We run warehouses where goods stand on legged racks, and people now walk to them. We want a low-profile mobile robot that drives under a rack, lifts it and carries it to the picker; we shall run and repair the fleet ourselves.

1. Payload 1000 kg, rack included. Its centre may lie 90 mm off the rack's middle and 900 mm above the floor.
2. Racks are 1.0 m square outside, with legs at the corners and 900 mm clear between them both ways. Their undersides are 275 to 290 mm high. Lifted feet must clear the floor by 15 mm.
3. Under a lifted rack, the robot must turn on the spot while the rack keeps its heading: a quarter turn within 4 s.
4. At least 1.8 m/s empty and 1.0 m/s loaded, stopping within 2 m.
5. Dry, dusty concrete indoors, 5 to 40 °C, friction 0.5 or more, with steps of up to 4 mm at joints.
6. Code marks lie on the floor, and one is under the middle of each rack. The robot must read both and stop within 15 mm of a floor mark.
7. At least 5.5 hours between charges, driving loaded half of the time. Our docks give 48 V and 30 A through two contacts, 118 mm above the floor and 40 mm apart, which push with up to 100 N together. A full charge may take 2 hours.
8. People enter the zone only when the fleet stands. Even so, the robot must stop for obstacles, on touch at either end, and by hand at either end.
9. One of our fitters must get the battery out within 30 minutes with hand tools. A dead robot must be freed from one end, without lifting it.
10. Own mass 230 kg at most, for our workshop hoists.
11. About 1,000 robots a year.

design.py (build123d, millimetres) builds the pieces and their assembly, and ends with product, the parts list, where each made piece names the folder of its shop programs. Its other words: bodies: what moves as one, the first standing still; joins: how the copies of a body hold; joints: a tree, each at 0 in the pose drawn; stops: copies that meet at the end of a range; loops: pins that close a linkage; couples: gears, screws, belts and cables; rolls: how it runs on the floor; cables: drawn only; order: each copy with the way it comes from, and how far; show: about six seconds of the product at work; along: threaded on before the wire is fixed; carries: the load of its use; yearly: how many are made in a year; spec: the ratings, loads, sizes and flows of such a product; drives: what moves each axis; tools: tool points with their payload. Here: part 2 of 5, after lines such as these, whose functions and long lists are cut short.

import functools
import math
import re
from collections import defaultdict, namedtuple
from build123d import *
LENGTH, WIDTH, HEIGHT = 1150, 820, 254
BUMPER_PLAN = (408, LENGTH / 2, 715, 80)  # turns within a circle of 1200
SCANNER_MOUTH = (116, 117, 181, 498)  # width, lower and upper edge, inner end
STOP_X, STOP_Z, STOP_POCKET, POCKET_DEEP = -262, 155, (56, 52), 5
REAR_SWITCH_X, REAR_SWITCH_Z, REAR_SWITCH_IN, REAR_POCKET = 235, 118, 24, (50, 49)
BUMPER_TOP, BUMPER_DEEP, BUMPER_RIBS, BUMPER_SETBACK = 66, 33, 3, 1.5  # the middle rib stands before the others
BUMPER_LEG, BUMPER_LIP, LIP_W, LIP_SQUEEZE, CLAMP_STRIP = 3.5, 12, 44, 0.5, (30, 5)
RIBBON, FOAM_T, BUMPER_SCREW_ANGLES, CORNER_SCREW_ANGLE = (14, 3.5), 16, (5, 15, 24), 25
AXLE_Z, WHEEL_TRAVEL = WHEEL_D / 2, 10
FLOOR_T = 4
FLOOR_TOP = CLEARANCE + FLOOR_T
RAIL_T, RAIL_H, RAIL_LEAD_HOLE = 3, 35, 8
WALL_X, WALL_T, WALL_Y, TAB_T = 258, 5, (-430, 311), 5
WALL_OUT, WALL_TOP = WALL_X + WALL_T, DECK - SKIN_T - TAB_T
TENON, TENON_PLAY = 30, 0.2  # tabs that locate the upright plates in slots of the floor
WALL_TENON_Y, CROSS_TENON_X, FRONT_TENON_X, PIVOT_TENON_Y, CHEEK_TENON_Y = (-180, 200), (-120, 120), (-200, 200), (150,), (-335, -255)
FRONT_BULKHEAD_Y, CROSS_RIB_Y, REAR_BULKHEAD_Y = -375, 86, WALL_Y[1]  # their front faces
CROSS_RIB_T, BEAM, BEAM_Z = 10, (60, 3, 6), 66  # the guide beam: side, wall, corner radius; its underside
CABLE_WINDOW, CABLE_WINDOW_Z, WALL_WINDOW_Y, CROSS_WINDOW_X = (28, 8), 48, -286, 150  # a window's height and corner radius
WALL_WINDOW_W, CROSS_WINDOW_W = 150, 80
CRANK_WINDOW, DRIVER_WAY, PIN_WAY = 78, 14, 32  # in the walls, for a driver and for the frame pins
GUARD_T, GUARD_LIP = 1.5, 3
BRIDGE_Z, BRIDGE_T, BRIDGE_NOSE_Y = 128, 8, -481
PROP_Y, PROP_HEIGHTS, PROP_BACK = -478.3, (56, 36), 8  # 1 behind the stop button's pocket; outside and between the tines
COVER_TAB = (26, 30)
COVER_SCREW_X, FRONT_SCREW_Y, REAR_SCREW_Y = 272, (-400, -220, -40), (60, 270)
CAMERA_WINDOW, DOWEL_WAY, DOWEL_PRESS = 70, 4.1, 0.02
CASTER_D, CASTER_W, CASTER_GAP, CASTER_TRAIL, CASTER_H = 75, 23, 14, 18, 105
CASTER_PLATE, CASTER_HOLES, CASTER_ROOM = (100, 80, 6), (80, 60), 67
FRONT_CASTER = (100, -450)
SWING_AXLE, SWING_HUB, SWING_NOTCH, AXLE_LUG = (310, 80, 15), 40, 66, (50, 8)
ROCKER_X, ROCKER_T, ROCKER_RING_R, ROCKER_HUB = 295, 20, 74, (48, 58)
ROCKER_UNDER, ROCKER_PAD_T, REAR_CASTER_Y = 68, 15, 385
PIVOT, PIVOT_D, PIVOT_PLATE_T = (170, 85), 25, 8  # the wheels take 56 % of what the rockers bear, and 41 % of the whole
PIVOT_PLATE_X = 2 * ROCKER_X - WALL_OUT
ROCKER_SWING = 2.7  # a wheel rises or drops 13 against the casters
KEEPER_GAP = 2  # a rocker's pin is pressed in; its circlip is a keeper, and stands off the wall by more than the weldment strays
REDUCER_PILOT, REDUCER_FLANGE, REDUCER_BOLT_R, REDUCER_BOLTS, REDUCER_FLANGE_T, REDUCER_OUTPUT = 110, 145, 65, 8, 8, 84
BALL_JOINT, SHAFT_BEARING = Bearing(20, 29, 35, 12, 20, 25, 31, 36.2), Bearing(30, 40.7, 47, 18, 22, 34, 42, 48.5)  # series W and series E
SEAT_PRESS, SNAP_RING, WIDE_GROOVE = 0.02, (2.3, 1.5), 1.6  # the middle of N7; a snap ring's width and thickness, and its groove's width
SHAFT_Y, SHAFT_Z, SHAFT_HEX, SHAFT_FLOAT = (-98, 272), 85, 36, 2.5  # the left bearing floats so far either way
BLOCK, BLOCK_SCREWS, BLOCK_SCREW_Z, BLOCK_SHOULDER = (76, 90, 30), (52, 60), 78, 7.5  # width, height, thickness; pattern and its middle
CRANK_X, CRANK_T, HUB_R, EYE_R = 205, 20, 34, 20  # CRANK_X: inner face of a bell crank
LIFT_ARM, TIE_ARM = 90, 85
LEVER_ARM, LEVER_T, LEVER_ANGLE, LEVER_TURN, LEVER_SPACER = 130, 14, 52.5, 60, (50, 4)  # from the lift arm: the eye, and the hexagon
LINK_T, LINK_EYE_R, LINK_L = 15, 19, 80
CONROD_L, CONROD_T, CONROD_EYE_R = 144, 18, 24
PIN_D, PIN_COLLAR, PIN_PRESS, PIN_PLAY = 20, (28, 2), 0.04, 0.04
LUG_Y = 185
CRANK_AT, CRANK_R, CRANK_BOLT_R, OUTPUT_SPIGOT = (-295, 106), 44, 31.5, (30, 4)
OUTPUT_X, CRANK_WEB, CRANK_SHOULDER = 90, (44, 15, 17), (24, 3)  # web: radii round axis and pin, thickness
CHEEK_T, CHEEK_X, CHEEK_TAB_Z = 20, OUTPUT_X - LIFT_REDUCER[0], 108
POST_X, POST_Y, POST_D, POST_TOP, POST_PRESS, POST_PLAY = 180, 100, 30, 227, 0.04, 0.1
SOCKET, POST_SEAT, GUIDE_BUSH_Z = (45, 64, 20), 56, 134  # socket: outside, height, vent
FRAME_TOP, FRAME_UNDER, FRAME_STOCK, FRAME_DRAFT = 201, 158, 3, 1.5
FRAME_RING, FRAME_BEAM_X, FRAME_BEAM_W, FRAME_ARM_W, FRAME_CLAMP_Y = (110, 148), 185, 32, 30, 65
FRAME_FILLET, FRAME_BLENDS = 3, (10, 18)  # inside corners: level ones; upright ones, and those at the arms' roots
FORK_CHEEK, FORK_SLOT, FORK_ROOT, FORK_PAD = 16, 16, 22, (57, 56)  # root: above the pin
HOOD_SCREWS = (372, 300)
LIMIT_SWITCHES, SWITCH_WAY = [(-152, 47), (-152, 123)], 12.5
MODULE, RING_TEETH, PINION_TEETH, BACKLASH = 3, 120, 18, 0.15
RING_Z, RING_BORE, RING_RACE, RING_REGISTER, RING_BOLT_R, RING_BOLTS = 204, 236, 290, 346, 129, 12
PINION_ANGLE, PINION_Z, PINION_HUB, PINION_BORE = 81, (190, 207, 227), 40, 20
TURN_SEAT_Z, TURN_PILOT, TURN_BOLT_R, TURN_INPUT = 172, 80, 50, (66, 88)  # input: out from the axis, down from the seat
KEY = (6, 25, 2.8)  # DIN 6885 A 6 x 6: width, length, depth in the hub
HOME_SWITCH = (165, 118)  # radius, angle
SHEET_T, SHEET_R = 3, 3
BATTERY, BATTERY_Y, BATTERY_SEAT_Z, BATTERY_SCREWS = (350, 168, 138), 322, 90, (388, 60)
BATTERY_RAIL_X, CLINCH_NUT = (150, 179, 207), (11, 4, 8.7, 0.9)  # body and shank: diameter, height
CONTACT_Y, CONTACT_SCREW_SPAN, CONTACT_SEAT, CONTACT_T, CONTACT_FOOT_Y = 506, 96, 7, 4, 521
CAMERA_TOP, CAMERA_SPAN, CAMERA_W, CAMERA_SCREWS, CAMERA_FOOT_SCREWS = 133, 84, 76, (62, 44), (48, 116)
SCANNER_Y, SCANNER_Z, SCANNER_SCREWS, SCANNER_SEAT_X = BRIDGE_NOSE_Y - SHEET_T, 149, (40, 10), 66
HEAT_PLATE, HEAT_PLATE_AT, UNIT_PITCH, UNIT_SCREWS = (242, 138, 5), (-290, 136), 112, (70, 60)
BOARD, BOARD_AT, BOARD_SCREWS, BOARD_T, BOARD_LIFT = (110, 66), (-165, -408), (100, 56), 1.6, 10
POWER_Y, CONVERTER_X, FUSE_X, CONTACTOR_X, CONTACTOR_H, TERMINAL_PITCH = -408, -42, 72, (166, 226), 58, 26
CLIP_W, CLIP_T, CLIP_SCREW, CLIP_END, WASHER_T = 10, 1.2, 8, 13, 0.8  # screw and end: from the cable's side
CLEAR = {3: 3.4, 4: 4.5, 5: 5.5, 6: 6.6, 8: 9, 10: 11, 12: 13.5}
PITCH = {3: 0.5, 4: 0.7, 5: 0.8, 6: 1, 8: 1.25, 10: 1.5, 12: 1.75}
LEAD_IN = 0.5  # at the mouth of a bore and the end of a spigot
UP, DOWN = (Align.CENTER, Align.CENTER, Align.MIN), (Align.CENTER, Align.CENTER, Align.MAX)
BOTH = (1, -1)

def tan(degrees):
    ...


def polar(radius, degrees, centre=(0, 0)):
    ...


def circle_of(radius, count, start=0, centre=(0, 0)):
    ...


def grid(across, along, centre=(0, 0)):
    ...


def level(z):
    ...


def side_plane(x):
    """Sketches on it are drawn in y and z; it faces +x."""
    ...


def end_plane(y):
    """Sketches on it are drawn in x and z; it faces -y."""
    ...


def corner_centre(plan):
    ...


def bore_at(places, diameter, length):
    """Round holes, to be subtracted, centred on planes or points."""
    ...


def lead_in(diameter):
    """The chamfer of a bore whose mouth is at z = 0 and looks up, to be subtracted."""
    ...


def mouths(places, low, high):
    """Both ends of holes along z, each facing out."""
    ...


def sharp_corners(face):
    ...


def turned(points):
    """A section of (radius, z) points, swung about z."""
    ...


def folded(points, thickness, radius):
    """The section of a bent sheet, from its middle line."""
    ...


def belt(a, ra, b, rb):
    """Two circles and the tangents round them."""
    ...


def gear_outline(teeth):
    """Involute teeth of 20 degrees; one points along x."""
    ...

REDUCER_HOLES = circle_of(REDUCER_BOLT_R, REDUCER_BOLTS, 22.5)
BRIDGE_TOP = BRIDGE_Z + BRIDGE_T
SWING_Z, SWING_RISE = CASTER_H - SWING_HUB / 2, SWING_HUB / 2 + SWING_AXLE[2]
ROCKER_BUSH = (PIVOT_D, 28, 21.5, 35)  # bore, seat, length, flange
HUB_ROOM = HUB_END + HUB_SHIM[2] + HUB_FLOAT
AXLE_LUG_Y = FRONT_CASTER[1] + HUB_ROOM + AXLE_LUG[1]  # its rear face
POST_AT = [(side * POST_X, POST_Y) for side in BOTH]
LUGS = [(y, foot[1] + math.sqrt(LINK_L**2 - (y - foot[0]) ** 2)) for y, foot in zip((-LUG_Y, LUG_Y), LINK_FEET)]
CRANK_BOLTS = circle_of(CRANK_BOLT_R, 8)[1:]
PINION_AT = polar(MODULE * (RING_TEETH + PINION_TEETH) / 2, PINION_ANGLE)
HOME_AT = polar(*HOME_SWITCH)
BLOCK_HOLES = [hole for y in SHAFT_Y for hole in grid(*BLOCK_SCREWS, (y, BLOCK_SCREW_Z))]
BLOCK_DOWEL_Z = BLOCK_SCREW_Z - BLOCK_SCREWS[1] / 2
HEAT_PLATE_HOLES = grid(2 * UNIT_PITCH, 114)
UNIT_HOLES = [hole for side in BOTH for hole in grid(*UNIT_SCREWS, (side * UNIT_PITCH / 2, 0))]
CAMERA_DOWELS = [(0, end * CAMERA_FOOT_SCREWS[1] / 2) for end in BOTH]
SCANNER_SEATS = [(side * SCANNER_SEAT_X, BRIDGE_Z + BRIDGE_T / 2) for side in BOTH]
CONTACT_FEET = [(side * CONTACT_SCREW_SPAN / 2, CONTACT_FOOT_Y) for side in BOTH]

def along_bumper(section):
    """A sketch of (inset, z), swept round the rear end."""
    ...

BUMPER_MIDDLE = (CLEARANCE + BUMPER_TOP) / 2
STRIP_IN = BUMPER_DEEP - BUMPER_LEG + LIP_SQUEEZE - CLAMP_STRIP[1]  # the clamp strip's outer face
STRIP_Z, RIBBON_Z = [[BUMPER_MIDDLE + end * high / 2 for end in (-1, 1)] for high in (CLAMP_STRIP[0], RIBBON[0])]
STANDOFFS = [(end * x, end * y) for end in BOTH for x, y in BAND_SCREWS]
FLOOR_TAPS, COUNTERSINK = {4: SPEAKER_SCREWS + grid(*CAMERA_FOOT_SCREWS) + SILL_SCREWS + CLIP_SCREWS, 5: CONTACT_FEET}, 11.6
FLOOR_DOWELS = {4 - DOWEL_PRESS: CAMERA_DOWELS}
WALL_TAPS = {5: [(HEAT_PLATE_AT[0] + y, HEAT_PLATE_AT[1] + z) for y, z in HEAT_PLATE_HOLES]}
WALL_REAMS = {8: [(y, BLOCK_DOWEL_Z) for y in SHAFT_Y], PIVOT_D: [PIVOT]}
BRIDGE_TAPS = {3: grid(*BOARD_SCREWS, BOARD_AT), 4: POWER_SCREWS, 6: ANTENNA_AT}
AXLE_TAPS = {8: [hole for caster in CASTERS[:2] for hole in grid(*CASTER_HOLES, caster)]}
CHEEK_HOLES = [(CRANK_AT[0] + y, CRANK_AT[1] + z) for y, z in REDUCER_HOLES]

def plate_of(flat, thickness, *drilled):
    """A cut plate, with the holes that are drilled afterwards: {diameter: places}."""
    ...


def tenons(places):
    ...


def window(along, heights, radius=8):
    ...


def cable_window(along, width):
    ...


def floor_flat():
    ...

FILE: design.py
def make_floor():
    with BuildPart() as floor:
        add(plate_of(floor_flat(), FLOOR_T, FLOOR_TAPS, FLOOR_DOWELS))
        with Locations(*[Plane((x, y, 0), z_dir=(0, 0, -1)) for x, y in STANDOFFS]):
            CounterSinkHole(CLEAR[5] / 2, COUNTERSINK / 2, counter_sink_angle=90)
    return floor.part


def rocker_stop(y, under):
    """The height of a steel edge at y that a rocker's pad meets at the end of its swing."""
    return PIVOT[1] + (under - PIVOT[1]) / math.cos(math.radians(ROCKER_SWING)) - abs(y - PIVOT[0]) * tan(ROCKER_SWING)


# The cross rib stops a rocker when its wheel drops, the rear bulkhead when it rises.
CROSS_RIB_TOP, REAR_BULKHEAD_TOP = rocker_stop(CROSS_RIB_Y, ROCKER_UNDER), rocker_stop(REAR_BULKHEAD_Y + WALL_T, CASTER_H)


def make_guide_beam():
    """Square tube from wall to wall, about the posts' line; it carries their sockets."""
    side, wall, corner = BEAM
    with BuildPart() as beam:
        with BuildSketch(Plane.YZ):
            RectangleRounded(side, side, corner)
            RectangleRounded(side - 2 * wall, side - 2 * wall, corner - wall, mode=Mode.SUBTRACT)
        extrude(amount=WALL_X, both=True)
        with GridLocations(2 * POST_X, 0, 2, 1):
            Cylinder((SOCKET[0] + TENON_PLAY) / 2, side, mode=Mode.SUBTRACT)
    return beam.part


def make_post_socket():
    """Both seats are bored in one set-up when the chassis is welded, so the posts stand parallel."""
    outside, high, vent = SOCKET
    with BuildPart() as socket:
        Cylinder(outside / 2, high, align=UP)
        with Locations((0, 0, high)):
            CounterBoreHole(vent / 2, POST_D / 2, POST_SEAT)
            add(lead_in(POST_D), mode=Mode.SUBTRACT)
    return socket.part


def wall_flat():
    """Drawn in y and z."""
    with BuildSketch() as flat:
        with Locations((WALL_Y[0], FLOOR_TOP)):
            Rectangle(WALL_Y[1] - WALL_Y[0], WALL_TOP - FLOOR_TOP, align=Align.MIN)
        chamfer(flat.vertices().group_by(Axis.Y)[-1], 10)
        add(tenons(WALL_TENON_Y))
        with Locations((CROSS_RIB_Y + CROSS_RIB_T / 2, CROSS_RIB_TOP)):
            Rectangle(CROSS_RIB_T + TENON_PLAY, 100, align=(Align.CENTER, Align.MAX), mode=Mode.SUBTRACT)
        add(window((-52, 52), (AXLE_Z - 60, AXLE_Z + 60), 10), mode=Mode.SUBTRACT)  # wheel servo
        add(cable_window(WALL_WINDOW_Y, WALL_WINDOW_W), mode=Mode.SUBTRACT)
        for along, heights in (((-130, -68), (135, 190)), ((68, 150), (134, 190)), ((220, 290), (135, 190))):
            add(window(along, heights, 15), mode=Mode.SUBTRACT)
        with Locations(*LUGS):
            Circle(PIN_WAY / 2, mode=Mode.SUBTRACT)  # the frame pins go in here
        with Locations(CRANK_AT):
            RectangleRounded(CRANK_WINDOW, CRANK_WINDOW, 10, mode=Mode.SUBTRACT)  # reaches the crank's screws
        with Locations(*[(y, z) for y, z in CHEEK_HOLES if z > CABLE_WINDOW_Z + CABLE_WINDOW[0]]):
            Circle(DRIVER_WAY / 2, mode=Mode.SUBTRACT)  # these and the cable window reach the lift reducer's screws
        with Locations(*LIMIT_SWITCHES):
            Circle(SWITCH_WAY / 2, mode=Mode.SUBTRACT)
        with Locations(*BLOCK_HOLES):
            Circle(CLEAR[10] / 2, mode=Mode.SUBTRACT)
    return flat.sketch


def make_wall():
    return plate_of(wall_flat(), WALL_T, WALL_TAPS, WALL_REAMS)


def make_stop_prop():
    """A fork on the right wall's front edge; it backs the fascia when the stop button is struck."""
    with BuildSketch() as flat:
        with Locations((PROP_Y, STOP_Z)):
            Rectangle(WALL_Y[0] - PROP_Y, PROP_HEIGHTS[0], align=(Align.MIN, Align.CENTER))
        with Locations((WALL_Y[0] - PROP_BACK, STOP_Z)):
            RectangleRounded(100, PROP_HEIGHTS[1], 3, align=(Align.MAX, Align.CENTER), mode=Mode.SUBTRACT)
        fillet(flat.vertices().group_by(Axis.X)[0], 2)
    return plate_of(flat.sketch, WALL_T)


def cross_member(top):
    """Drawn in x and z, from pivot plate to pivot plate."""
    with BuildSketch() as flat:
        with Locations((0, FLOOR_TOP)):
            Rectangle(2 * PIVOT_PLATE_X, top - FLOOR_TOP, align=(Align.CENTER, Align.MIN))
        add(tenons(CROSS_TENON_X))
    return flat.sketch


def make_cross_rib():
    with BuildSketch() as flat:
        add(cross_member(CROSS_RIB_TOP))
        with Locations((0, FLOOR_TOP)):
            Rectangle(2 * WALL_X, BEAM_Z - FLOOR_TOP, align=(Align.CENTER, Align.MIN))
        for side in BOTH:
            add(cable_window(side * CROSS_WINDOW_X, CROSS_WINDOW_W), mode=Mode.SUBTRACT)
    return plate_of(flat.sketch, CROSS_RIB_T)


def make_rear_bulkhead():
    """Without windows, as it takes the rockers' twist at a kerb."""
    return plate_of(cross_member(REAR_BULKHEAD_TOP), WALL_T)


AXLE_SEAT = (0, SWING_Z)


def front_bulkhead_flat():
    with BuildSketch() as flat:
        with Locations((0, FLOOR_TOP)):
            Rectangle(2 * WALL_X, BRIDGE_Z - FLOOR_TOP, align=(Align.CENTER, Align.MIN))
        add(tenons(FRONT_TENON_X))
        with Locations((CHEEK_X + CHEEK_T / 2, CHEEK_TAB_Z)):
            Rectangle(CHEEK_T + TENON_PLAY, BRIDGE_Z, align=(Align.CENTER, Align.MIN), mode=Mode.SUBTRACT)  # holds the cheek upright
    return flat.sketch


def make_front_bulkhead():
    return plate_of(front_bulkhead_flat(), WALL_T, {PIVOT_D: [AXLE_SEAT]})


def axle_lug_flat():
    with BuildSketch() as flat:
        with Locations((0, FLOOR_TOP)):
            Rectangle(AXLE_LUG[0], BRIDGE_Z - FLOOR_TOP, align=(Align.CENTER, Align.MIN))
    return flat.sketch


def make_axle_lug():
    """With two ribs and the front bulkhead, it makes a box that holds the swing axle's pin."""
    return plate_of(axle_lug_flat(), AXLE_LUG[1], {PIVOT_D: [AXLE_SEAT]})


def bridge_flat():
    rear = FRONT_BULKHEAD_Y + WALL_T
    with BuildSketch() as flat:
        Polygon(*[(side * x, y) for side in BOTH for x, y in ((WALL_X, rear), (WALL_X, WALL_Y[0] - 15), (150, BRIDGE_NOSE_Y))[::side]], align=None)
    return flat.sketch


SCANNER_SEAT_THREAD = 11


def make_caster_bridge():
    """Stops the swing axle, and carries the scanner and the power parts."""
    with BuildPart() as bridge:
        add(plate_of(bridge_flat(), BRIDGE_T, BRIDGE_TAPS))
        with Locations(end_plane(BRIDGE_NOSE_Y)):
            with Locations(*[(x, z - BRIDGE_Z) for x, z in SCANNER_SEATS]):
                CounterBoreHole(3.3 / 2, 2, SCANNER_SEAT_THREAD, SCANNER_SEAT_THREAD + 2)
    return bridge.part


def make_bridge_rib():
    with BuildSketch() as flat:
        with Locations((AXLE_LUG_Y, FLOOR_TOP)):
            Rectangle(FRONT_BULKHEAD_Y - AXLE_LUG_Y, BRIDGE_Z - FLOOR_TOP, align=Align.MIN)
    return plate_of(flat.sketch, WALL_T)


def pivot_plate_flat():
    rear = REAR_BULKHEAD_Y + WALL_T
    with BuildSketch() as flat:
        Polygon((CROSS_RIB_Y, FLOOR_TOP), (rear, FLOOR_TOP), (rear, PIVOT[1] - 10), (PIVOT[0], PIVOT[1] + 30), (CROSS_RIB_Y, CROSS_RIB_TOP), align=None)
        fillet(flat.vertices().sort_by(Axis.Y)[-1], 40)
        add(tenons(PIVOT_TENON_Y))
        with Locations((SHAFT_Y[1], BLOCK_DOWEL_Z)):
            SlotCenterToCenter(BLOCK_SCREWS[0], 20, mode=Mode.SUBTRACT)  # reaches the bearing block's screws
    return flat.sketch


def make_pivot_plate():
    return plate_of(pivot_plate_flat(), PIVOT_PLATE_T, {PIVOT_D: [PIVOT]})


def cheek_flat(bore=REDUCER_PILOT):
    """Two tenons in the floor and a tab in the front bulkhead set it; it bears on the edge of the caster bridge."""
    radius = CRANK_AT[0] - FRONT_BULKHEAD_Y - WALL_T
    with BuildSketch() as flat:
        with Locations(CRANK_AT):
            Circle(radius)
            Rectangle(2 * radius, CRANK_AT[1] - FLOOR_TOP, align=(Align.CENTER, Align.MAX))
        with Locations((FRONT_BULKHEAD_Y + WALL_T, CRANK_AT[1])):
            Rectangle(radius, BRIDGE_TOP - CRANK_AT[1], align=Align.MIN)
        with Locations((FRONT_BULKHEAD_Y, CHEEK_TAB_Z)):
            Rectangle(WALL_T, BRIDGE_Z - CHEEK_TAB_Z, align=Align.MIN)
        add(tenons(CHEEK_TENON_Y))
        with Locations(CRANK_AT):
            Circle(bore / 2, mode=Mode.SUBTRACT)
    return flat.sketch


def make_gearmotor_cheek():
    """The reducer's seat is cut when the chassis is welded; the reducer enters at z = 0."""
    with BuildPart() as cheek:
        add(plate_of(cheek_flat(), CHEEK_T, {CLEAR[6]: CHEEK_HOLES}))
        with Locations(CRANK_AT):
            add(lead_in(REDUCER_PILOT), rotation=(180, 0, 0), mode=Mode.SUBTRACT)
    return cheek.part


COVER_TAB_HOLE = (COVER_SCREW_X - WALL_X, 0)


def cover_tab_flat():
    with BuildSketch() as flat:
        Rectangle(*COVER_TAB, align=(Align.MIN, Align.CENTER))
        fillet(flat.vertices().group_by(Axis.X)[-1], 8)
    return flat.sketch


def make_cover_tab():
    return plate_of(cover_tab_flat(), TAB_T, {5: [COVER_TAB_HOLE]})


def bumper_strip(inset, thickness, low, high):
    with BuildSketch() as section:
        with Locations((inset, low)):
            Rectangle(thickness, high - low, align=Align.MIN)
    return along_bumper(section.sketch)


def on_bumper_line(inset):
    """The places of the bumper's screws, facing in."""
    (x, y), (_, nose, bow, corner) = corner_centre(BUMPER_PLAN), BUMPER_PLAN
    arcs = [((0, nose - bow), bow, 90 + side * angle) for side in BOTH for angle in BUMPER_SCREW_ANGLES] + [((side * x, y), corner, 90 - side * (90 - CORNER_SCREW_ANGLE)) for side in BOTH]
    return [Plane((*polar(radius - inset, angle, centre), BUMPER_MIDDLE), z_dir=(*polar(-1, angle), 0)) for centre, radius, angle in arcs]


def lead_plane(inset):
    """Where the ribbon switch's lead passes, facing in."""
    return Plane((0, LENGTH / 2 - inset, BUMPER_MIDDLE), z_dir=(0, -1, 0))


def pierced(strip, inset, screw=None):
    with BuildPart() as piece:
        add(strip)
        add(bore_at([lead_plane(inset)], RAIL_LEAD_HOLE, 30), mode=Mode.SUBTRACT)
        if screw:
            add(bore_at(on_bumper_line(inset), screw, 20), mode=Mode.SUBTRACT)
    return piece.part


def make_bumper_rail():
    return pierced(bumper_strip(BUMPER_DEEP, RAIL_T, FLOOR_TOP, FLOOR_TOP + RAIL_H), BUMPER_DEEP, CLEAR[4])


def make_clamp_strip():
    """Lies inside the bumper, and is drawn against the rail with the bumper's lips between."""
    return pierced(bumper_strip(STRIP_IN, CLAMP_STRIP[1], *STRIP_Z), STRIP_IN, 4)


BATTERY_RAIL_PATH = [(BATTERY_RAIL_X[0], FLOOR_TOP + SHEET_T / 2), (BATTERY_RAIL_X[1], FLOOR_TOP + SHEET_T / 2), (BATTERY_RAIL_X[1], BATTERY_SEAT_Z - SHEET_T / 2), (BATTERY_RAIL_X[2], BATTERY_SEAT_Z - SHEET_T / 2)]
BATTERY_RAIL_L = 110
BATTERY_RAIL_HOLES = [(BATTERY_SCREWS[0] / 2, end * BATTERY_SCREWS[1] / 2, BATTERY_SEAT_Z) for end in BOTH]


def make_battery_rail():
    with BuildPart() as rail:
        extrude(Plane.XZ * folded(BATTERY_RAIL_PATH, SHEET_T, SHEET_R), BATTERY_RAIL_L / 2, dir=(0, 1, 0), both=True)
        with Locations(*BATTERY_RAIL_HOLES):
            Cylinder(CLINCH_NUT[2] / 2, 10, mode=Mode.SUBTRACT)
    return rail.part


# ---------------------------------------------------------------- Brackets and electric pieces

CAMERA_FOOT_Y = CAMERA_FOOT_SCREWS[1] / 2 + 10
CAMERA_PATH = [(side * y, z) for side in (-1, 1) for y, z in ((CAMERA_FOOT_Y, FLOOR_TOP + SHEET_T / 2), (CAMERA_SPAN / 2, FLOOR_TOP + SHEET_T / 2), (CAMERA_SPAN / 2, CAMERA_TOP - SHEET_T / 2))[::-side]]
CAMERA_BRACKET_HOLES = [(CLEAR[4], grid(*CAMERA_SCREWS), CAMERA_TOP), (CLEAR[5], grid(*CAMERA_FOOT_SCREWS), FLOOR_TOP + SHEET_T), (DOWEL_WAY, CAMERA_DOWELS, FLOOR_TOP + SHEET_T)]


def make_camera_bracket():
    with BuildPart() as bracket:
        extrude(Plane.YZ * folded(CAMERA_PATH, SHEET_T, SHEET_R), CAMERA_W / 2, dir=(1, 0, 0), both=True)
        for diameter, places, z in CAMERA_BRACKET_HOLES:
            with Locations(*[(x, y, z) for x, y in places]):
                Hole(diameter / 2, SHEET_T + 1)
    return bracket.part


SCANNER_BACK = (0, -2)  # the middle of its screws and plugs


def make_scanner_bracket():
    """Drawn in x and z; screwed to the bridge's nose, it closes the scanner's mouth from behind."""
    middle = (0, SCANNER_Z + SCANNER_BACK[1])
    with BuildSketch() as flat:
        add(window([side * (SCANNER_SEAT_X + 10) for side in BOTH], (BRIDGE_Z - 2, SCANNER_MOUTH[2] + 8), 4))
        with Locations(*grid(*SCANNER_SCREWS, middle), *SCANNER_SEATS):
            Circle(CLEAR[4] / 2, mode=Mode.SUBTRACT)
        with Locations(middle):
            SlotOverall(28, 15, mode=Mode.SUBTRACT)
    return plate_of(flat.sketch, SHEET_T)


CONTACT_HOLES = [(side * CONTACT_SCREW_SPAN / 2, REAR_SWITCH_Z) for side in BOTH]
CONTACT_PATH = [(CONTACT_Y - CONTACT_T / 2, REAR_SWITCH_Z + 15), (CONTACT_Y - CONTACT_T / 2, FLOOR_TOP + CONTACT_T / 2), (CONTACT_FOOT_Y + 10, FLOOR_TOP + CONTACT_T / 2)]


def contact_bracket_blank():
    with BuildPart() as bracket:
        extrude(Plane.YZ * folded(CONTACT_PATH, CONTACT_T, CONTACT_T), CONTACT_SCREW_SPAN / 2 + 12, dir=(1, 0, 0), both=True)
        add(bore_at([(x, y, FLOOR_TOP) for x, y in CONTACT_FEET], CLEAR[5], 10), mode=Mode.SUBTRACT)
    return bracket.part


def make_contact_bracket():
    """Takes the dock's push; it is screwed to the floor behind the battery."""
    with BuildPart() as bracket:
        add(contact_bracket_blank())
        with Locations(end_plane(CONTACT_Y)):
            with Locations(*CONTACT_HOLES):
                Cylinder(2.5, 10, mode=Mode.SUBTRACT)
    return bracket.part


def heat_plate_flat():
    with BuildSketch() as flat:
        RectangleRounded(*HEAT_PLATE[:2], 6)
        with Locations(*HEAT_PLATE_HOLES):
            Circle(CLEAR[5] / 2, mode=Mode.SUBTRACT)
    return flat.sketch


def make_heat_plate():
    with BuildPart() as plate:
        add(plate_of(heat_plate_flat(), HEAT_PLATE[2]))
        with Locations(*[Plane((x, y, 0), z_dir=(0, 0, -1)) for x, y in UNIT_HOLES]):
            CounterSinkHole(CLEAR[5] / 2, COUNTERSINK / 2, counter_sink_angle=90)
    return plate.part


BUSBAR_SPAN, BUSBAR_T = CONTACTOR_X[1] - CONTACTOR_X[0] - TERMINAL_PITCH, 3


def make_busbar():
    with BuildSketch() as flat:
        SlotCenterToCenter(BUSBAR_SPAN, 16)
        with GridLocations(BUSBAR_SPAN, 0, 2, 1):
            Circle(CLEAR[6] / 2, mode=Mode.SUBTRACT)
    return plate_of(flat.sketch, BUSBAR_T)


BOARD_PLUGS = {"supply": (38, 16), "main": (-8, -24), "safety": (-32, -24), "drives": (12, 24), "lamps": (-36, 24), "start": (14, -24), "reset": (34, -24), "release": (-14, 24)}


def make_distribution_board():
    with BuildSketch() as flat:
        RectangleRounded(*BOARD, 3)
        with GridLocations(*BOARD_SCREWS, 2, 2):
            Circle(3.2 / 2, mode=Mode.SUBTRACT)
    return plate_of(flat.sketch, BOARD_T)


# ---------------------------------------------------------------- Rockers and swing axle

ROCKER_ARM_T, ROCKER_WEB_T, CAST_FILLET = 17, 8, 2
ROCKER_ARM = [(35, 160), (60, ROCKER_UNDER - 2), (PIVOT[0] + 50, ROCKER_UNDER - 2), (298, CASTER_H - 2), (REAR_CASTER_Y + 36, CASTER_H - 2), (REAR_CASTER_Y + 36, 122), (335, 142), (PIVOT[0], 136)]
ROCKER_POCKET = [(222, 84), (298, 119), (298, 128), (222, 124)]  # the wheel's arm is solid, as it is twisted
ROCKER_PADS = [(CROSS_RIB_Y + 5, ROCKER_UNDER), (REAR_BULKHEAD_Y + 9, CASTER_H)]  # milled faces that meet the stops
ROCKER_PAD_W = 20


def rocker_casting(stock=0, bore=None):
    """Drawn in y and z, with the mould's parting in the middle; stock lies on the machined faces."""
    with BuildPart() as half:
        with BuildSketch():
            Polygon(*ROCKER_ARM, align=None)
        extrude(amount=ROCKER_ARM_T / 2, dir=(0, 0, 1), taper=2)
        with BuildSketch(level(ROCKER_WEB_T / 2)) as recess:
            Polygon(*ROCKER_POCKET, align=None)
            fillet(recess.vertices(), 4)
        extrude(amount=ROCKER_ARM_T, taper=-15, mode=Mode.SUBTRACT)
        fillet(half.faces().filter_by(Plane.XY).group_by(Axis.Z)[1].edges(), CAST_FILLET)
        for centre, radius, height in (((0, AXLE_Z), ROCKER_RING_R, ROCKER_T / 2), (PIVOT, ROCKER_HUB[0] / 2, ROCKER_HUB[1] / 2)):
            with Locations(centre):
                Cone(radius, radius - (height + stock) * tan(2), height + stock, align=UP)
            fillet([edge for edge in half.edges(Select.NEW) if edge.center().Z > 1], CAST_FILLET)
        with BuildSketch():
            with Locations((REAR_CASTER_Y, CASTER_H - 2 * stock)):
                Rectangle(CASTER_PLATE[1], ROCKER_PAD_T + 2 * stock, align=(Align.CENTER, Align.MIN))
        extrude(amount=CASTER_PLATE[0] / 2, taper=1.5)
        fillet([edge for edge in half.edges(Select.NEW) if edge.center().Z > ROCKER_ARM_T / 2 - 0.1], CAST_FILLET)
        if bore:
            with Locations((0, AXLE_Z)):
                Cone(bore / 2, bore / 2 + 0.7, 20, align=UP, mode=Mode.SUBTRACT)
        mirror(about=Plane.XY)
    return half.part


ROCKER_PAD_HOLES = [(y, z) for z, y in grid(*CASTER_HOLES, (0, REAR_CASTER_Y))]


@functools.cache
def make_rocker():
    """Carries a wheel unit at one end and a rear caster at the other; both sides take the same piece."""
    with BuildPart() as rocker:
        add(rocker_casting(2))
        with Locations((0, AXLE_Z, ROCKER_T / 2), (0, AXLE_Z, -ROCKER_T / 2 - 5)):
            Cylinder(ROCKER_RING_R + 1, 5, align=UP, mode=Mode.SUBTRACT)
        with Locations((*PIVOT, ROCKER_HUB[1] / 2), (*PIVOT, -ROCKER_HUB[1] / 2 - 5)):
            Cylinder(ROCKER_HUB[0], 5, align=UP, mode=Mode.SUBTRACT)
        with Locations((REAR_CASTER_Y, CASTER_H)):
            Box(CASTER_PLATE[1] + 2, 10, CASTER_PLATE[0] + 2, align=(Align.CENTER, Align.MAX, Align.CENTER), mode=Mode.SUBTRACT)
        with Locations(*ROCKER_PADS):
            Box(ROCKER_PAD_W, 10, 2 * ROCKER_ARM_T, align=(Align.CENTER, Align.MAX, Align.CENTER), mode=Mode.SUBTRACT)
        with Locations((0, AXLE_Z)):
            Cylinder(REDUCER_PILOT / 2, 40, mode=Mode.SUBTRACT)
            with Locations(*REDUCER_HOLES):
                Cylinder(3, 40, mode=Mode.SUBTRACT)
        with Locations(PIVOT):
            Cylinder(ROCKER_BUSH[1] / 2, 80, mode=Mode.SUBTRACT)
        for centre, seat, length in (((0, AXLE_Z), REDUCER_PILOT, ROCKER_T), (PIVOT, ROCKER_BUSH[1], ROCKER_HUB[1])):
            with Locations(*mouths([centre], -length / 2, length / 2)):
                add(lead_in(seat), mode=Mode.SUBTRACT)
        with Locations(end_plane(CASTER_H)):
            with Locations(*ROCKER_PAD_HOLES):
                Cylinder(4, 2 * ROCKER_PAD_T + 2, mode=Mode.SUBTRACT)
    return rocker.part


PIVOT_PIN_L, PIVOT_HEAD, PIVOT_GROOVE = PIVOT_PLATE_X + PIVOT_PLATE_T - WALL_X + KEEPER_GAP, (32, 4), 23.9
GROOVE_W = 1.3  # DIN 471
AXLE_PIN_L = FRONT_BULKHEAD_Y + WALL_T - FRONT_CASTER[1] + HUB_ROOM - 0.2


def headed_pin_profile(length, seat):
    """From the tip to the head, which bears at z = 0; it is tight in the plate under the head."""
    radius, tight, tip = (PIVOT_D - PIN_PLAY) / 2, (PIVOT_D + PIN_PRESS) / 2, length + 5
    return [(0, tip), (radius - 1, tip), (radius, tip - 1), (radius, length + GROOVE_W), (PIVOT_GROOVE / 2, length + GROOVE_W), (PIVOT_GROOVE / 2, length), (radius, length),
            (radius, seat + 0.4), (tight, seat), (tight, 0), (PIVOT_HEAD[0] / 2, 0), (PIVOT_HEAD[0] / 2, 0.5 - PIVOT_HEAD[1]), (PIVOT_HEAD[0] / 2 - 0.5, -PIVOT_HEAD[1]), (0, -PIVOT_HEAD[1])]


def make_pivot_pin():
    return turned(headed_pin_profile(PIVOT_PIN_L, PIVOT_PLATE_T))


def make_axle_pin():
    return turned(headed_pin_profile(AXLE_PIN_L, WALL_T))


def swing_axle_flat():
    with BuildSketch() as flat:
        with Locations((0, FRONT_CASTER[1])):
            RectangleRounded(*SWING_AXLE[:2], 8)
            with GridLocations(0, ROCKER_HUB[1] + SWING_AXLE[1], 1, 2):
                RectangleRounded(SWING_NOTCH, SWING_AXLE[1], 3, mode=Mode.SUBTRACT)  # room for the lug and the scanner
    return flat.sketch


def make_swing_axle():
    """Shares the nose's load evenly between the two front casters."""
    return plate_of(swing_axle_flat(), SWING_AXLE[2], AXLE_TAPS)


def make_axle_hub():
    with BuildPart() as hub:
        Box(SWING_HUB, SWING_HUB, ROCKER_HUB[1])
        Hole(ROCKER_BUSH[1] / 2)
        with Locations(*mouths([(0, 0)], -ROCKER_HUB[1] / 2, ROCKER_HUB[1] / 2)):
            add(lead_in(ROCKER_BUSH[1]), mode=Mode.SUBTRACT)
    return hub.part


# ---------------------------------------------------------------- Lift

LINK_BUSH, GUIDE_BUSH = (PIN_D, 23, LINK_T, 0), (POST_D, 34, 26, 42)
LINK_X, TIE_X = CRANK_X - PIN_COLLAR[1] - LINK_T / 2, CRANK_X + CRANK_T + PIN_COLLAR[1] + LINK_T / 2
CRANK_PIN_Z = CRANK_WEB[2] + CRANK_SHOULDER[1]
CONROD_X = OUTPUT_X + CRANK_PIN_Z + BALL_JOINT.width / 2
BLOCK_X = WALL_X - BLOCK[2]
BEARING_Z = BLOCK[2] - BLOCK_SHOULDER - SHAFT_BEARING.ring / 2  # the bearing's middle, in its block
SHAFT_SHOULDER, JOURNAL_L, JOURNAL_GROOVE = BLOCK_X + BEARING_Z - SHAFT_BEARING.width / 2, 26, 28.6
SHAFT_SHOULDERS = {1: SHAFT_SHOULDER - SHAFT_FLOAT, -1: SHAFT_SHOULDER}
HEX_PLAY, HEX_LEAD, SET_SCREW_WAY = 0.1, (35, 30), (*polar(1, -60), 0)  # lead: the cone on the hexagon's ends


def bearing_seat(bearing, deep, through):
    """To be subtracted: the outer ring is pressed down from z = 0 onto a shoulder so deep, and a snap ring holds it there."""
    seat, groove, top = (bearing.seat - SEAT_PRESS) / 2, bearing.groove / 2, bearing.ring - deep
    return turned([(0, 0), (seat + LEAD_IN, 0), (seat, -LEAD_IN), (seat, top + WIDE_GROOVE), (groove, top + WIDE_GROOVE), (groove, top), (seat, top), (seat, -deep),
                   (bearing.shoulder / 2, -deep), (bearing.shoulder / 2, -through), (0, -through)])


def make_bearing_block():
    """Drawn about its bore, with the wall's side up; it is dowelled and screwed on, clear of the floor's weld. Its spherical bearing takes up the wall's lean."""
    with BuildPart() as block:
        with BuildSketch() as flat:
            with Locations((0, BLOCK_SCREW_Z - SHAFT_Z)):
                Rectangle(*BLOCK[:2])
            fillet(flat.vertices(), 6)
            with Locations(*grid(*BLOCK_SCREWS, (0, BLOCK_SCREW_Z - SHAFT_Z))):
                Circle(5, mode=Mode.SUBTRACT)
            with Locations((0, BLOCK_DOWEL_Z - SHAFT_Z)):
                Circle((8 - DOWEL_PRESS) / 2, mode=Mode.SUBTRACT)
        extrude(amount=BLOCK[2])
        add(bearing_seat(SHAFT_BEARING, BLOCK[2] - BLOCK_SHOULDER, BLOCK[2]), rotation=(180, 0, 0), mode=Mode.SUBTRACT)
    return block.part


def journal_profile(end):
    """From a shaft's tip to beyond the corners of its hexagon."""
    run, shoulder, (face, angle) = (SHAFT_BEARING.bore - PIN_PLAY) / 2, SHAFT_SHOULDERS[end], HEX_LEAD
    tip, beyond = shoulder + JOURNAL_L, 4
    return [(radius, end * z) for radius, z in ((run - LEAD_IN, tip), (run, tip - LEAD_IN), (run, shoulder), (face / 2, shoulder), (face / 2 + beyond, shoulder - beyond * tan(angle)))]


def make_cross_shaft():
    """A shoulder and a circlip locate it in the right bearing; its left journal floats, and takes up what the welded walls are out."""
    left, right = journal_profile(1), journal_profile(-1)
    with BuildPart() as shaft:
        with BuildSketch():
            RegularPolygon(SHAFT_HEX / 2, 6, major_radius=False)
        extrude(amount=WALL_X, both=True)
        add(turned([(0, left[0][1]), *left, *right[::-1], (0, right[0][1])]), mode=Mode.INTERSECT)
        with Locations((0, 0, -SHAFT_SHOULDER - SHAFT_BEARING.width - WIDE_GROOVE)):
            add(make_washer(JOURNAL_GROOVE, SHAFT_HEX, WIDE_GROOVE), mode=Mode.SUBTRACT)
    return shaft.part


BELL_CRANK_EYES, LEVER_EYES = [(-LIFT_ARM, 0), (0, TIE_ARM)], [polar(LEVER_ARM, 180 + LEVER_TURN - LEVER_ANGLE)]


def lever_flat(eyes):
    with BuildSketch() as flat:
        for eye in eyes:
            add(belt((0, 0), HUB_R, eye, EYE_R))
        if len(eyes) > 1:
            fillet(sharp_corners(flat.face()), 15)
    return flat.sketch


def lever_holes(eyes):
    with BuildSketch() as holes:
        RegularPolygon((SHAFT_HEX + HEX_PLAY) / 2, 6, major_radius=False, rotation=30)
        with Locations(*eyes):
            Circle(PIN_D / 2)
    return holes.sketch


def lever_of(eyes, thickness):
    """A broached hexagon carries the torque; a set screw keeps the place."""
    with BuildPart() as lever:
        extrude(lever_flat(eyes), thickness, dir=(0, 0, 1))
        extrude(lever_holes(eyes), thickness, dir=(0, 0, 1), mode=Mode.SUBTRACT)
        chamfer([edge for face in lever.faces().filter_by(Plane.XY) for hole in face.inner_wires() for edge in hole.edges()], LEAD_IN)
        with Locations(Plane((0, 0, thickness / 2), z_dir=SET_SCREW_WAY)):
            Cylinder(4, HUB_R + 1, align=UP, mode=Mode.SUBTRACT)
    return lever.part


def make_bell_crank():
    return lever_of(BELL_CRANK_EYES, CRANK_T)


def make_drive_lever():
    """Two of them take the connecting rod between them: they share the torque, and nothing cocks their hubs. Both faces are milled."""
    return lever_of(LEVER_EYES, LEVER_T)

def make_lever_spacer():
    outside, wall = LEVER_SPACER
    return make_washer(outside - 2 * wall, outside, BALL_JOINT.width)


TIE_L = SHAFT_Y[1] - SHAFT_Y[0]
RODS = {"lift link": (LINK_L, 24), "tie rod": (TIE_L, 18), "connecting rod": (CONROD_L, 22)}  # between centres, width of the shank


def rod_flat(length, width, eye=LINK_EYE_R):
    with BuildSketch() as flat:
        with Locations((0, 0), (length, 0)):
            Circle(eye)
        Rectangle(length, width, align=(Align.MIN, Align.CENTER))
        fillet(sharp_corners(flat.face()), 15)
    return flat.sketch


def rod_of(length, width):
    """Milled to thickness, so that it fits between its pins' collars and circlips."""
    with BuildPart() as rod:
        extrude(rod_flat(length, width), LINK_T, dir=(0, 0, 1))
        with Locations((0, 0, LINK_T), (length, 0, LINK_T)):
            CounterSinkHole(LINK_BUSH[1] / 2, LINK_BUSH[1] / 2 + LEAD_IN, counter_sink_angle=90)
    return rod.part


def make_lift_link():
    return rod_of(*RODS["lift link"])


def make_tie_rod():
    return rod_of(*RODS["tie rod"])


def make_connecting_rod():
    """Its ball joints take up what the welded cheek is out of line."""
    with BuildPart() as rod:
        extrude(rod_flat(*RODS["connecting rod"], CONROD_EYE_R), CONROD_T, dir=(0, 0, 1))
        with Locations((0, 0, CONROD_T), (CONROD_L, 0, CONROD_T)):
            add(bearing_seat(BALL_JOINT, (CONROD_T + BALL_JOINT.ring) / 2, CONROD_T), mode=Mode.SUBTRACT)
    return rod.part


PIN_GROOVE, PIN_GROOVE_Z = 19, PIN_COLLAR[1] + LINK_T + 0.2


def link_pin_profile():
    """From the journal's tip to the pressed end; the collar bears at z = 0."""
    run, tight, collar, tip, foot = (PIN_D - PIN_PLAY) / 2, (PIN_D + PIN_PRESS) / 2, PIN_COLLAR[0] / 2, PIN_GROOVE_Z + 3.8, 0.5 - CRANK_T
    return [(0, tip), (run - 0.7, tip), (run, tip - 0.7), (run, PIN_GROOVE_Z + GROOVE_W), (PIN_GROOVE / 2, PIN_GROOVE_Z + GROOVE_W), (PIN_GROOVE / 2, PIN_GROOVE_Z), (run, PIN_GROOVE_Z),
            (run, PIN_COLLAR[1]), (collar, PIN_COLLAR[1]), (collar, 0), (tight, 0), (tight, foot + 1.5), (tight - 0.7, foot), (0, foot)]


def make_link_pin():
    return turned(link_pin_profile())


FORK_W, FRAME_PIN_HEAD, PULLER_THREAD = 2 * FORK_CHEEK + FORK_SLOT, (26, 4), (8, 14)
FRAME_PIN_L = FORK_W + 0.2


def with_end_thread(blank, plane):
    """M8 in an end face."""
    thread, deep = PULLER_THREAD
    with BuildPart() as piece:
        add(blank)
        with Locations(plane):
            CounterBoreHole(6.8 / 2, thread / 2, deep, deep + 4)
    return piece.part


def frame_pin_profile():
    """From the tip to the head, which bears at z = 0."""
    run, tip, (head, high) = (PIN_D - PIN_PLAY) / 2, FRAME_PIN_L + 4.5, FRAME_PIN_HEAD
    return [(0, tip), (run - 1, tip), (run, tip - 1.5), (run, FRAME_PIN_L + GROOVE_W), (PIN_GROOVE / 2, FRAME_PIN_L + GROOVE_W), (PIN_GROOVE / 2, FRAME_PIN_L), (run, FRAME_PIN_L),
            (run, 0), (head / 2, 0), (head / 2, 0.5 - high), (head / 2 - 0.5, -high), (0, -high)]


def make_frame_pin():
    """Slides through a fork of the frame, or through the two drive levers, and is held by a circlip; the head is tapped for a puller."""
    return with_end_thread(turned(frame_pin_profile()), level(-FRAME_PIN_HEAD[1]).rotated((180, 0, 0)))


CRANK_COUNTERBORE, CRANK_TOP = (17, 11), CRANK_PIN_Z + BALL_JOINT.width - 0.5


def crank_flat():
    return belt((0, 0), CRANK_WEB[0], (CRANK_R, 0), CRANK_WEB[1])


def make_crank():
    """One piece with its pin; it bolts to the reducer's output flange at z = 0."""
    with BuildPart() as crank:
        extrude(crank_flat(), CRANK_WEB[2], dir=(0, 0, 1))
        with Locations((CRANK_R, 0)):
            Cylinder(CRANK_SHOULDER[0] / 2, CRANK_PIN_Z, align=UP)
            Cylinder((PIN_D - 0.02) / 2, CRANK_TOP, align=UP)
        chamfer(crank.edges().group_by(Axis.Z)[-1], LEAD_IN)
        Hole(OUTPUT_SPIGOT[0] / 2)
        add(lead_in(OUTPUT_SPIGOT[0]), rotation=(180, 0, 0), mode=Mode.SUBTRACT)
        with Locations(*[(x, y, CRANK_WEB[2]) for x, y in CRANK_BOLTS]):
            CounterBoreHole(CLEAR[10] / 2, CRANK_COUNTERBORE[0] / 2, CRANK_COUNTERBORE[1])
    return with_end_thread(crank.part, Plane((CRANK_R, 0, CRANK_TOP)))


POST_Z = BEAM_Z + SOCKET[1] - POST_SEAT


def guide_post_profile():
    """From the top to the pressed end at z = 0."""
    run, tight, top = (POST_D - POST_PLAY) / 2, (POST_D + POST_PRESS) / 2, POST_TOP - POST_Z
    return [(0, top), (run - 1, top), (run, top - 2), (run, POST_SEAT + 1), (tight, POST_SEAT), (tight, 3), (tight - 1, 0), (0, 0)]


def make_guide_post():
    """The two posts take the turntable's torque and all driving and braking force; the top is tapped for a puller."""
    return with_end_thread(turned(guide_post_profile()), level(POST_TOP - POST_Z))


RING_HOLES = circle_of(RING_BOLT_R, RING_BOLTS, 15)
TURN_HOLES = circle_of(TURN_BOLT_R, 4, 45, PINION_AT)
FRAME_CLAMP_HOLES = grid(2 * FRAME_BEAM_X, 2 * FRAME_CLAMP_Y)
TURN_BOSS_R, POST_BOSS_R, HOME_BOSS_R, PINION_WAY, RING_SPIGOT_H, TURN_COUNTERBORE, HOOD_THREAD = 60, 26, 15, 66, 3, (11, 8), 11


def frame_boss(radius, high):
    """A drafted boss that stands on z = 0, with a fillet at its foot."""
    with BuildPart() as boss:
        with BuildSketch(Plane.XZ) as section:
            foot = radius + FRAME_FILLET
            Polygon((0, -1), (foot, -1), (foot, 0), (radius, 0), (radius - high * tan(FRAME_DRAFT), high), (0, high), align=None)
            fillet(section.vertices().sort_by_distance((radius, 0, 0))[0], FRAME_FILLET)
        revolve(axis=Axis.Z)
    return boss.part


def frame_plan():
    """A ring under the bearing, four arms out to two side beams, and a pad for a fork at each end of these."""
    inner, outer = [FRAME_BEAM_X + side * FRAME_BEAM_W / 2 for side in (-1, 1)]
    near, far = [LUG_Y + end * FORK_PAD[1] / 2 for end in (-1, 1)]
    pad_in, pad_out = [LINK_X + side * FORK_PAD[0] / 2 for side in (-1, 1)]
    root = (pad_in, POST_Y + FRAME_ARM_W / 2)
    quarter = [(outer, near), (pad_out, near), (pad_out, far), (pad_in, far), root, (FRAME_RING[0] / 2, POST_Y - FRAME_ARM_W / 2)]
    half = [(x, -y) for x, y in reversed(quarter)] + quarter
    with BuildSketch() as plan:
        Polygon(*half, *[(-x, -y) for x, y in half], align=None)
        for side in BOTH:
            Polygon(*[(side * x, side * end * y) for end in BOTH for x, y in ((inner, FRAME_CLAMP_Y), (FRAME_RING[0], FRAME_ARM_W))[::end]], align=None, mode=Mode.SUBTRACT)
        Circle(FRAME_RING[1])
        with Locations(*POST_AT):
            Circle(POST_BOSS_R + 2 * FRAME_FILLET)
        corners = sharp_corners(plan.face())
        pads, roots = [corner for corner in corners if abs(corner.Y) > near - 1], [corner for corner in corners if math.dist((abs(corner.X), -corner.Y), root) < 1]
        for group, radius in ((pads, 2 * FRAME_FILLET), (roots, FRAME_BLENDS[1]), ([corner for corner in corners if corner not in pads + roots], FRAME_BLENDS[0])):
            fillet([plan.vertices().sort_by_distance(corner)[0] for corner in group], radius)
    return plan.face()


def frame_side():
    """Seen along x: the depth of ring, arms and beams, and the lugs that hang from them."""
    with BuildSketch(Plane.YZ) as side:
        with Locations((0, FRAME_UNDER)):
            Rectangle(WIDTH, HEIGHT, align=(Align.CENTER, Align.MIN))
        for y, z in LUGS:
            add(belt((y, FRAME_TOP), EYE_R + 2, (y, z), EYE_R))
        fillet([corner for corner in side.vertices() if abs(corner.X) < WIDTH / 4 + EYE_R and abs(corner.Y - FRAME_UNDER) < 1], FRAME_FILLET)
    return side.sketch


def drawn_down(plan, bottom):
    """A plan in the parting, drawn down with the pattern's draft."""
    with BuildPart() as body:
        extrude(level(FRAME_TOP) * plan, FRAME_TOP - bottom, dir=(0, 0, -1), taper=FRAME_DRAFT)
    return body.part


@functools.cache
def frame_casting(stock):
    """Every inside corner is filleted; stock lies on the machined faces."""
    with BuildPart() as frame:
        add(drawn_down(frame_plan(), LUGS[0][1] - EYE_R - 1))
        extrude(frame_side(), WIDTH, both=True, mode=Mode.INTERSECT)
        for shelf in (belt(polar(FRAME_RING[0], PINION_ANGLE), TURN_BOSS_R - 10, PINION_AT, TURN_BOSS_R), belt(polar(RING_BOLT_R, HOME_SWITCH[1]), HOME_BOSS_R, HOME_AT, HOME_BOSS_R)):
            add(drawn_down(shelf, TURN_SEAT_Z - stock))  # for the turning drive, and for the home switch
            fillet([edge for edge in frame.edges(Select.NEW) if edge.center().Z < FRAME_TOP - 1], 2 * FRAME_FILLET)
        with Locations(*[Plane((*post, FRAME_UNDER), z_dir=(0, 0, -1)) for post in POST_AT]):
            add(frame_boss(POST_BOSS_R, FRAME_UNDER - GUIDE_BUSH_Z + stock))
        with Locations(level(FRAME_TOP)):
            add(frame_boss(FRAME_RING[1] - FRAME_FILLET - 0.5, RING_Z + RING_SPIGOT_H + stock - FRAME_TOP))
            with Locations(*grid(*HOOD_SCREWS)):
                add(frame_boss(9, RING_Z + stock - FRAME_TOP))
        for centre, radius in (((0, 0), FRAME_RING[0]), (PINION_AT, PINION_WAY / 2)):
            with Locations((*centre, FRAME_TOP)):
                Cone(radius + 50 * tan(2), radius, 50, align=DOWN, mode=Mode.SUBTRACT)
                Cone(radius, radius + 20 * tan(2), 20, align=UP, mode=Mode.SUBTRACT)
    return frame.part


RING_THREAD, FRAME_BOSS_Z = 22, TURN_SEAT_Z - FRAME_STOCK


@functools.cache
def make_lift_frame():
    """A356-T6, which yields at 165 MPa; the arms' roots see 45 with a centred load, and 90 at the limits of use."""
    with BuildPart() as frame:
        add(frame_casting(FRAME_STOCK))
        with BuildSketch(level(RING_Z)):
            Rectangle(WIDTH, WIDTH)
            Circle(RING_BORE / 2 - 0.05, mode=Mode.SUBTRACT)
        extrude(amount=20, mode=Mode.SUBTRACT)
        split(bisect_by=level(RING_Z + RING_SPIGOT_H), keep=Keep.BOTTOM)
        chamfer(frame.faces().sort_by(Axis.Z)[-1].outer_wire().edges(), LEAD_IN)
        with Locations(*[(*post, GUIDE_BUSH_Z) for post in POST_AT]):
            Cylinder(POST_BOSS_R, 5, align=DOWN, mode=Mode.SUBTRACT)
            Hole(GUIDE_BUSH[1] / 2)
            add(lead_in(GUIDE_BUSH[1]), rotation=(180, 0, 0), mode=Mode.SUBTRACT)
        with Locations((*PINION_AT, TURN_SEAT_Z)):
            Cylinder(TURN_BOSS_R, 20, align=DOWN, mode=Mode.SUBTRACT)
            Cylinder(TURN_PILOT / 2, 4, align=UP, mode=Mode.SUBTRACT)
            add(lead_in(TURN_PILOT), rotation=(180, 0, 0), mode=Mode.SUBTRACT)
        for diameter, holes in ((CLEAR[6], FRAME_CLAMP_HOLES), (SWITCH_WAY, [HOME_AT])):
            with Locations(*[(x, y, RING_Z) for x, y in holes]):
                Hole(diameter / 2, 50)
        for thread, deep, holes in ((10, RING_THREAD, RING_HOLES), (5, HOOD_THREAD, grid(*HOOD_SCREWS))):
            with Locations(*[(x, y, RING_Z) for x, y in holes]):
                CounterBoreHole((thread - PITCH[thread]) / 2, thread / 2, deep, deep + 3 * PITCH[thread])
        with Locations(*[(x, y, FRAME_TOP) for x, y in TURN_HOLES]):
            CounterBoreHole(CLEAR[6] / 2, TURN_COUNTERBORE[0] / 2, TURN_COUNTERBORE[1], 35)
        with Locations(*[(side * LINK_X, y, z + FORK_ROOT) for side in BOTH for y, z in LUGS]):
            with GridLocations(FORK_SLOT + FORK_CHEEK, 0, 3, 1):
                Box(FORK_SLOT, 60, 60, align=DOWN, mode=Mode.SUBTRACT)  # a fork's slot and its two outer faces
        with Locations(Plane.YZ):
            with Locations(*LUGS):
                Cylinder(PIN_D / 2, WIDTH, mode=Mode.SUBTRACT)
        with Locations(*[Plane((side * (LINK_X + FORK_W / 2), *lug), z_dir=(side, 0, 0)) for side in BOTH for lug in LUGS]):
            add(lead_in(PIN_D), mode=Mode.SUBTRACT)
    return frame.part


PINION_RECESS = (27, 7)


@functools.cache
def make_pinion():
    """Its hub stands on z = 0."""
    hub, high = PINION_Z[1] - PINION_Z[0], PINION_Z[2] - PINION_Z[0]
    with BuildPart() as pinion:
        Cylinder(PINION_HUB / 2, hub, align=UP)
        extrude(level(hub) * gear_outline(PINION_TEETH), high - hub, dir=(0, 0, 1))
        with Locations((0, 0, high)):
            CounterBoreHole(PINION_BORE / 2, PINION_RECESS[0] / 2, PINION_RECESS[1])
        chamfer(pinion.edges().filter_by(GeomType.CIRCLE).group_by(Axis.Z)[0], LEAD_IN)
        Box(PINION_BORE / 2 + KEY[2], KEY[0], high, align=(Align.MIN, Align.CENTER, Align.MIN), mode=Mode.SUBTRACT)
    return pinion.part


# ---------------------------------------------------------------- Standard parts

@functools.cache
def make_cap_screw(d, length):
    head = {3: 5.5, 4: 7, 5: 8.5, 6: 10, 8: 13, 10: 16}[d]
    return with_socket(turned([(0, d), (0.45 * head, d), (head / 2, 0.9 * d), (head / 2, 0), (d / 2, 0), (d / 2, 0.5 - length), (d / 2 - 0.5, -length), (0, -length)]), d, 0.8 * d)


@functools.cache
def make_button_screw(d, length):
    head, high = {3: (5.7, 1.65), 5: (9.5, 2.75), 10: (17.5, 5.5)}[d]
    return with_socket(turned([(0, high), (0.22 * head, high), (0.44 * head, 0.45 * high), (head / 2, 0.15 * high), (head / 2, 0), (d / 2, 0), (d / 2, 0.5 - length), (d / 2 - 0.5, -length), (0, -length)]), high, 0.6 * d)


def make_countersunk_screw(d, length):
    return with_socket(turned([(0, 0), (1.12 * d, 0), (d / 2, -0.62 * d), (d / 2, 0.8 - length), (d / 2 - 0.8, -length), (0, -length)]), 0, 0.6 * d)


def make_flange_screw(d, length, flange=11.8, collar=1, head=9, high=2.75):
    crown = [(0, high), (0.24 * head, high), (0.42 * head, 0.75 * high), (head / 2, collar), (flange / 2, collar), (flange / 2, 0)]
    return with_socket(turned([*crown, (d / 2, 0), (d / 2, 0.5 - length), (d / 2 - 0.5, -length), (0, -length)]), high, 0.6 * d)


def make_set_screw(d, length):
    return with_socket(turned([(0, 0), (d / 2, 0), (d / 2, 0.6 - length), (d / 2 - 0.6, -length), (0, -length)]), 0, d / 2)


def with_socket(blank, top, key):
    with BuildPart() as screw:
        add(blank)
        with BuildSketch(level(top)):
            RegularPolygon(key / 2, 6, major_radius=False)
        extrude(amount=-0.6 * key, mode=Mode.SUBTRACT)
    return screw.part


@functools.cache
def make_tapping_screw(d, length):
    return turned([(0, 0.83 * d), (0.62 * d, 0.83 * d), (0.95 * d, 0.45 * d), (0.95 * d, 0), (d / 2, 0), (d / 2, 0.8 * d - length), (0.1 * d, -length), (0, -length)])


def make_washer(bore, outside, thickness):
    return turned([(bore / 2, 0), (outside / 2, 0), (outside / 2, thickness), (bore / 2, thickness)])


def make_dowel(d, length):
    return turned([(0, 0), (0.4 * d, 0), (d / 2, 0.1 * d), (d / 2, length - 0.1 * d), (0.4 * d, length), (0, length)])


def make_nut(d, flats, high):
    with BuildPart() as nut:
        with BuildSketch():
            RegularPolygon(flats / 2, 6, major_radius=False)
            Circle(d / 2, mode=Mode.SUBTRACT)
        extrude(amount=high)
    return nut.part


def make_standoff(d, flats, high, stud=0):
    """With a stud below, or tapped at both ends."""
    with BuildPart() as standoff:
        with BuildSketch():
            RegularPolygon(flats / 2, 6, major_radius=False)
        extrude(amount=high)
        Cylinder(d / 2, stud or 2.4 * d, align=DOWN if stud else UP, mode=Mode.ADD if stud else Mode.SUBTRACT)
        with Locations((0, 0, high)):
            Hole(d / 2, 2.4 * d)
    return standoff.part


@functools.cache
def make_bush(bore, seat, length, flange):
    """Steel-backed PTFE bush; a flange lies above z = 0 and the body below."""
    wall = (seat - bore) / 2
    top = [(flange / 2, wall), (flange / 2, 0), (seat / 2, 0)] if flange else [(seat / 2, 0)]
    end = (wall if flange else 0) - length
    return turned([(bore / 2, end + length - 0.3), (bore / 2 + 0.3, end + length), *top, (seat / 2, end + 1), (seat / 2 - 0.35, end), (bore / 2, end)])


CIRCLIP_T = 1.2


@functools.cache
def make_circlip(groove, thickness=CIRCLIP_T):
    """DIN 471, as it sits in its groove."""
    with BuildPart() as ring:
        with BuildSketch():
            with Locations((0, 0.5)):
                Circle(groove / 2 + 2.1)
            Rectangle(11.6, groove / 2 + 4, align=(Align.CENTER, Align.MAX))
            Circle(groove / 2 + 4, mode=Mode.INTERSECT)
            Circle(groove / 2, mode=Mode.SUBTRACT)
            Rectangle(3.6, groove, align=(Align.CENTER, Align.MAX), mode=Mode.SUBTRACT)
            with Locations(*[polar(groove / 2 + 2, side * 17 - 90) for side in BOTH]):
                Circle(1, mode=Mode.SUBTRACT)
        extrude(amount=thickness)
    return ring.part


def make_snap_ring(bearing):
    """Of plain section, as it sits in the groove of a bore."""
    wide, thick = SNAP_RING
    with BuildPart() as ring:
        add(make_washer(bearing.groove - 2 * wide, bearing.groove, thick))
        Box(bearing.groove, 3 * wide, 2 * thick, align=(Align.MIN, Align.CENTER, Align.CENTER), mode=Mode.SUBTRACT)
    return ring.part


def make_key():
    """Lies along z on the +x side of a shaft."""
    with BuildPart() as key:
        with BuildSketch(side_plane(PINION_BORE / 2 - 3.5)):
            SlotOverall(KEY[1], KEY[0] - 0.02, rotation=90)
        extrude(amount=KEY[0])
    return key.part


def make_joint_ball(bearing):
    """Inner ring of a spherical plain bearing."""
    with BuildPart() as ball:
        Sphere(bearing.ball / 2)
        Cylinder(bearing.ball, bearing.width, mode=Mode.INTERSECT)
        Cylinder(bearing.neck / 2, bearing.width)
        Hole(bearing.bore / 2)
        with Locations(*mouths([(0, 0)], -bearing.width / 2, bearing.width / 2)):
            add(lead_in(bearing.bore), mode=Mode.SUBTRACT)
    return ball.part


def make_joint_ring(bearing):
    with BuildPart() as ring:
        Cylinder(bearing.seat / 2, bearing.ring)
        chamfer(ring.edges().filter_by(GeomType.CIRCLE), LEAD_IN)
        Sphere(bearing.ball / 2 + 0.03, mode=Mode.SUBTRACT)
    return ring.part


def make_clinch_nut():
    body, high, shank, deep = CLINCH_NUT
    return turned([(3, high), (body / 2, high), (body / 2, 0), (shank / 2, 0), (shank / 2, -deep), (3, -deep)])


@functools.cache
def make_cable_clip(d):
    """P-clip on z = 0: the cable runs along y, the screw stands at +x."""
    with BuildPart() as clip:
        with BuildSketch(Plane.XZ):
            Rectangle(d / 2 + CLIP_END, 2 * CLIP_T, align=Align.MIN)
            with Locations((0, d / 2 + CLIP_T)):
                Circle(d / 2 + CLIP_T)
                Circle(d / 2, mode=Mode.SUBTRACT)
        extrude(amount=CLIP_W / 2, both=True)
        fillet(clip.edges().filter_by(Axis.Z).group_by(Axis.X)[-1], 0.4 * CLIP_W)
        with Locations((d / 2 + CLIP_SCREW, 0)):
            Hole(2.2)
    return clip.part


@functools.cache
def make_edge_guard(plate, width):
    """A U-strip round a cable window; the plate lies on z = 0."""
    with BuildPart() as guard:
        with BuildSketch(level(-GUARD_T)):
            RectangleRounded(width + 2 * GUARD_LIP, CABLE_WINDOW[0] + 2 * GUARD_LIP, CABLE_WINDOW[1] + GUARD_LIP)
            RectangleRounded(width - 2 * GUARD_T, CABLE_WINDOW[0] - 2 * GUARD_T, CABLE_WINDOW[1] - GUARD_T, mode=Mode.SUBTRACT)
        extrude(amount=plate + 2 * GUARD_T)
        with BuildSketch():
            Rectangle(WIDTH, WIDTH)
            RectangleRounded(width, *CABLE_WINDOW, mode=Mode.SUBTRACT)
        extrude(amount=plate, mode=Mode.SUBTRACT)
    return guard.part


# ---------------------------------------------------------------- Bought drive units

PLUG_L, RUN = 10, 0.05  # how far a straight plug stands out; running gap inside a bought unit
MOTOR_PLUG, SUPPLY_PLUG, LINK_PLUG = 26, 22, 18  # M23 for phases and brake; single poles of 150 A and 100 A
SERVO_SHAFT, SERVO_FLANGE_T, SERVO_SPIGOT_H = 35, 10, 3
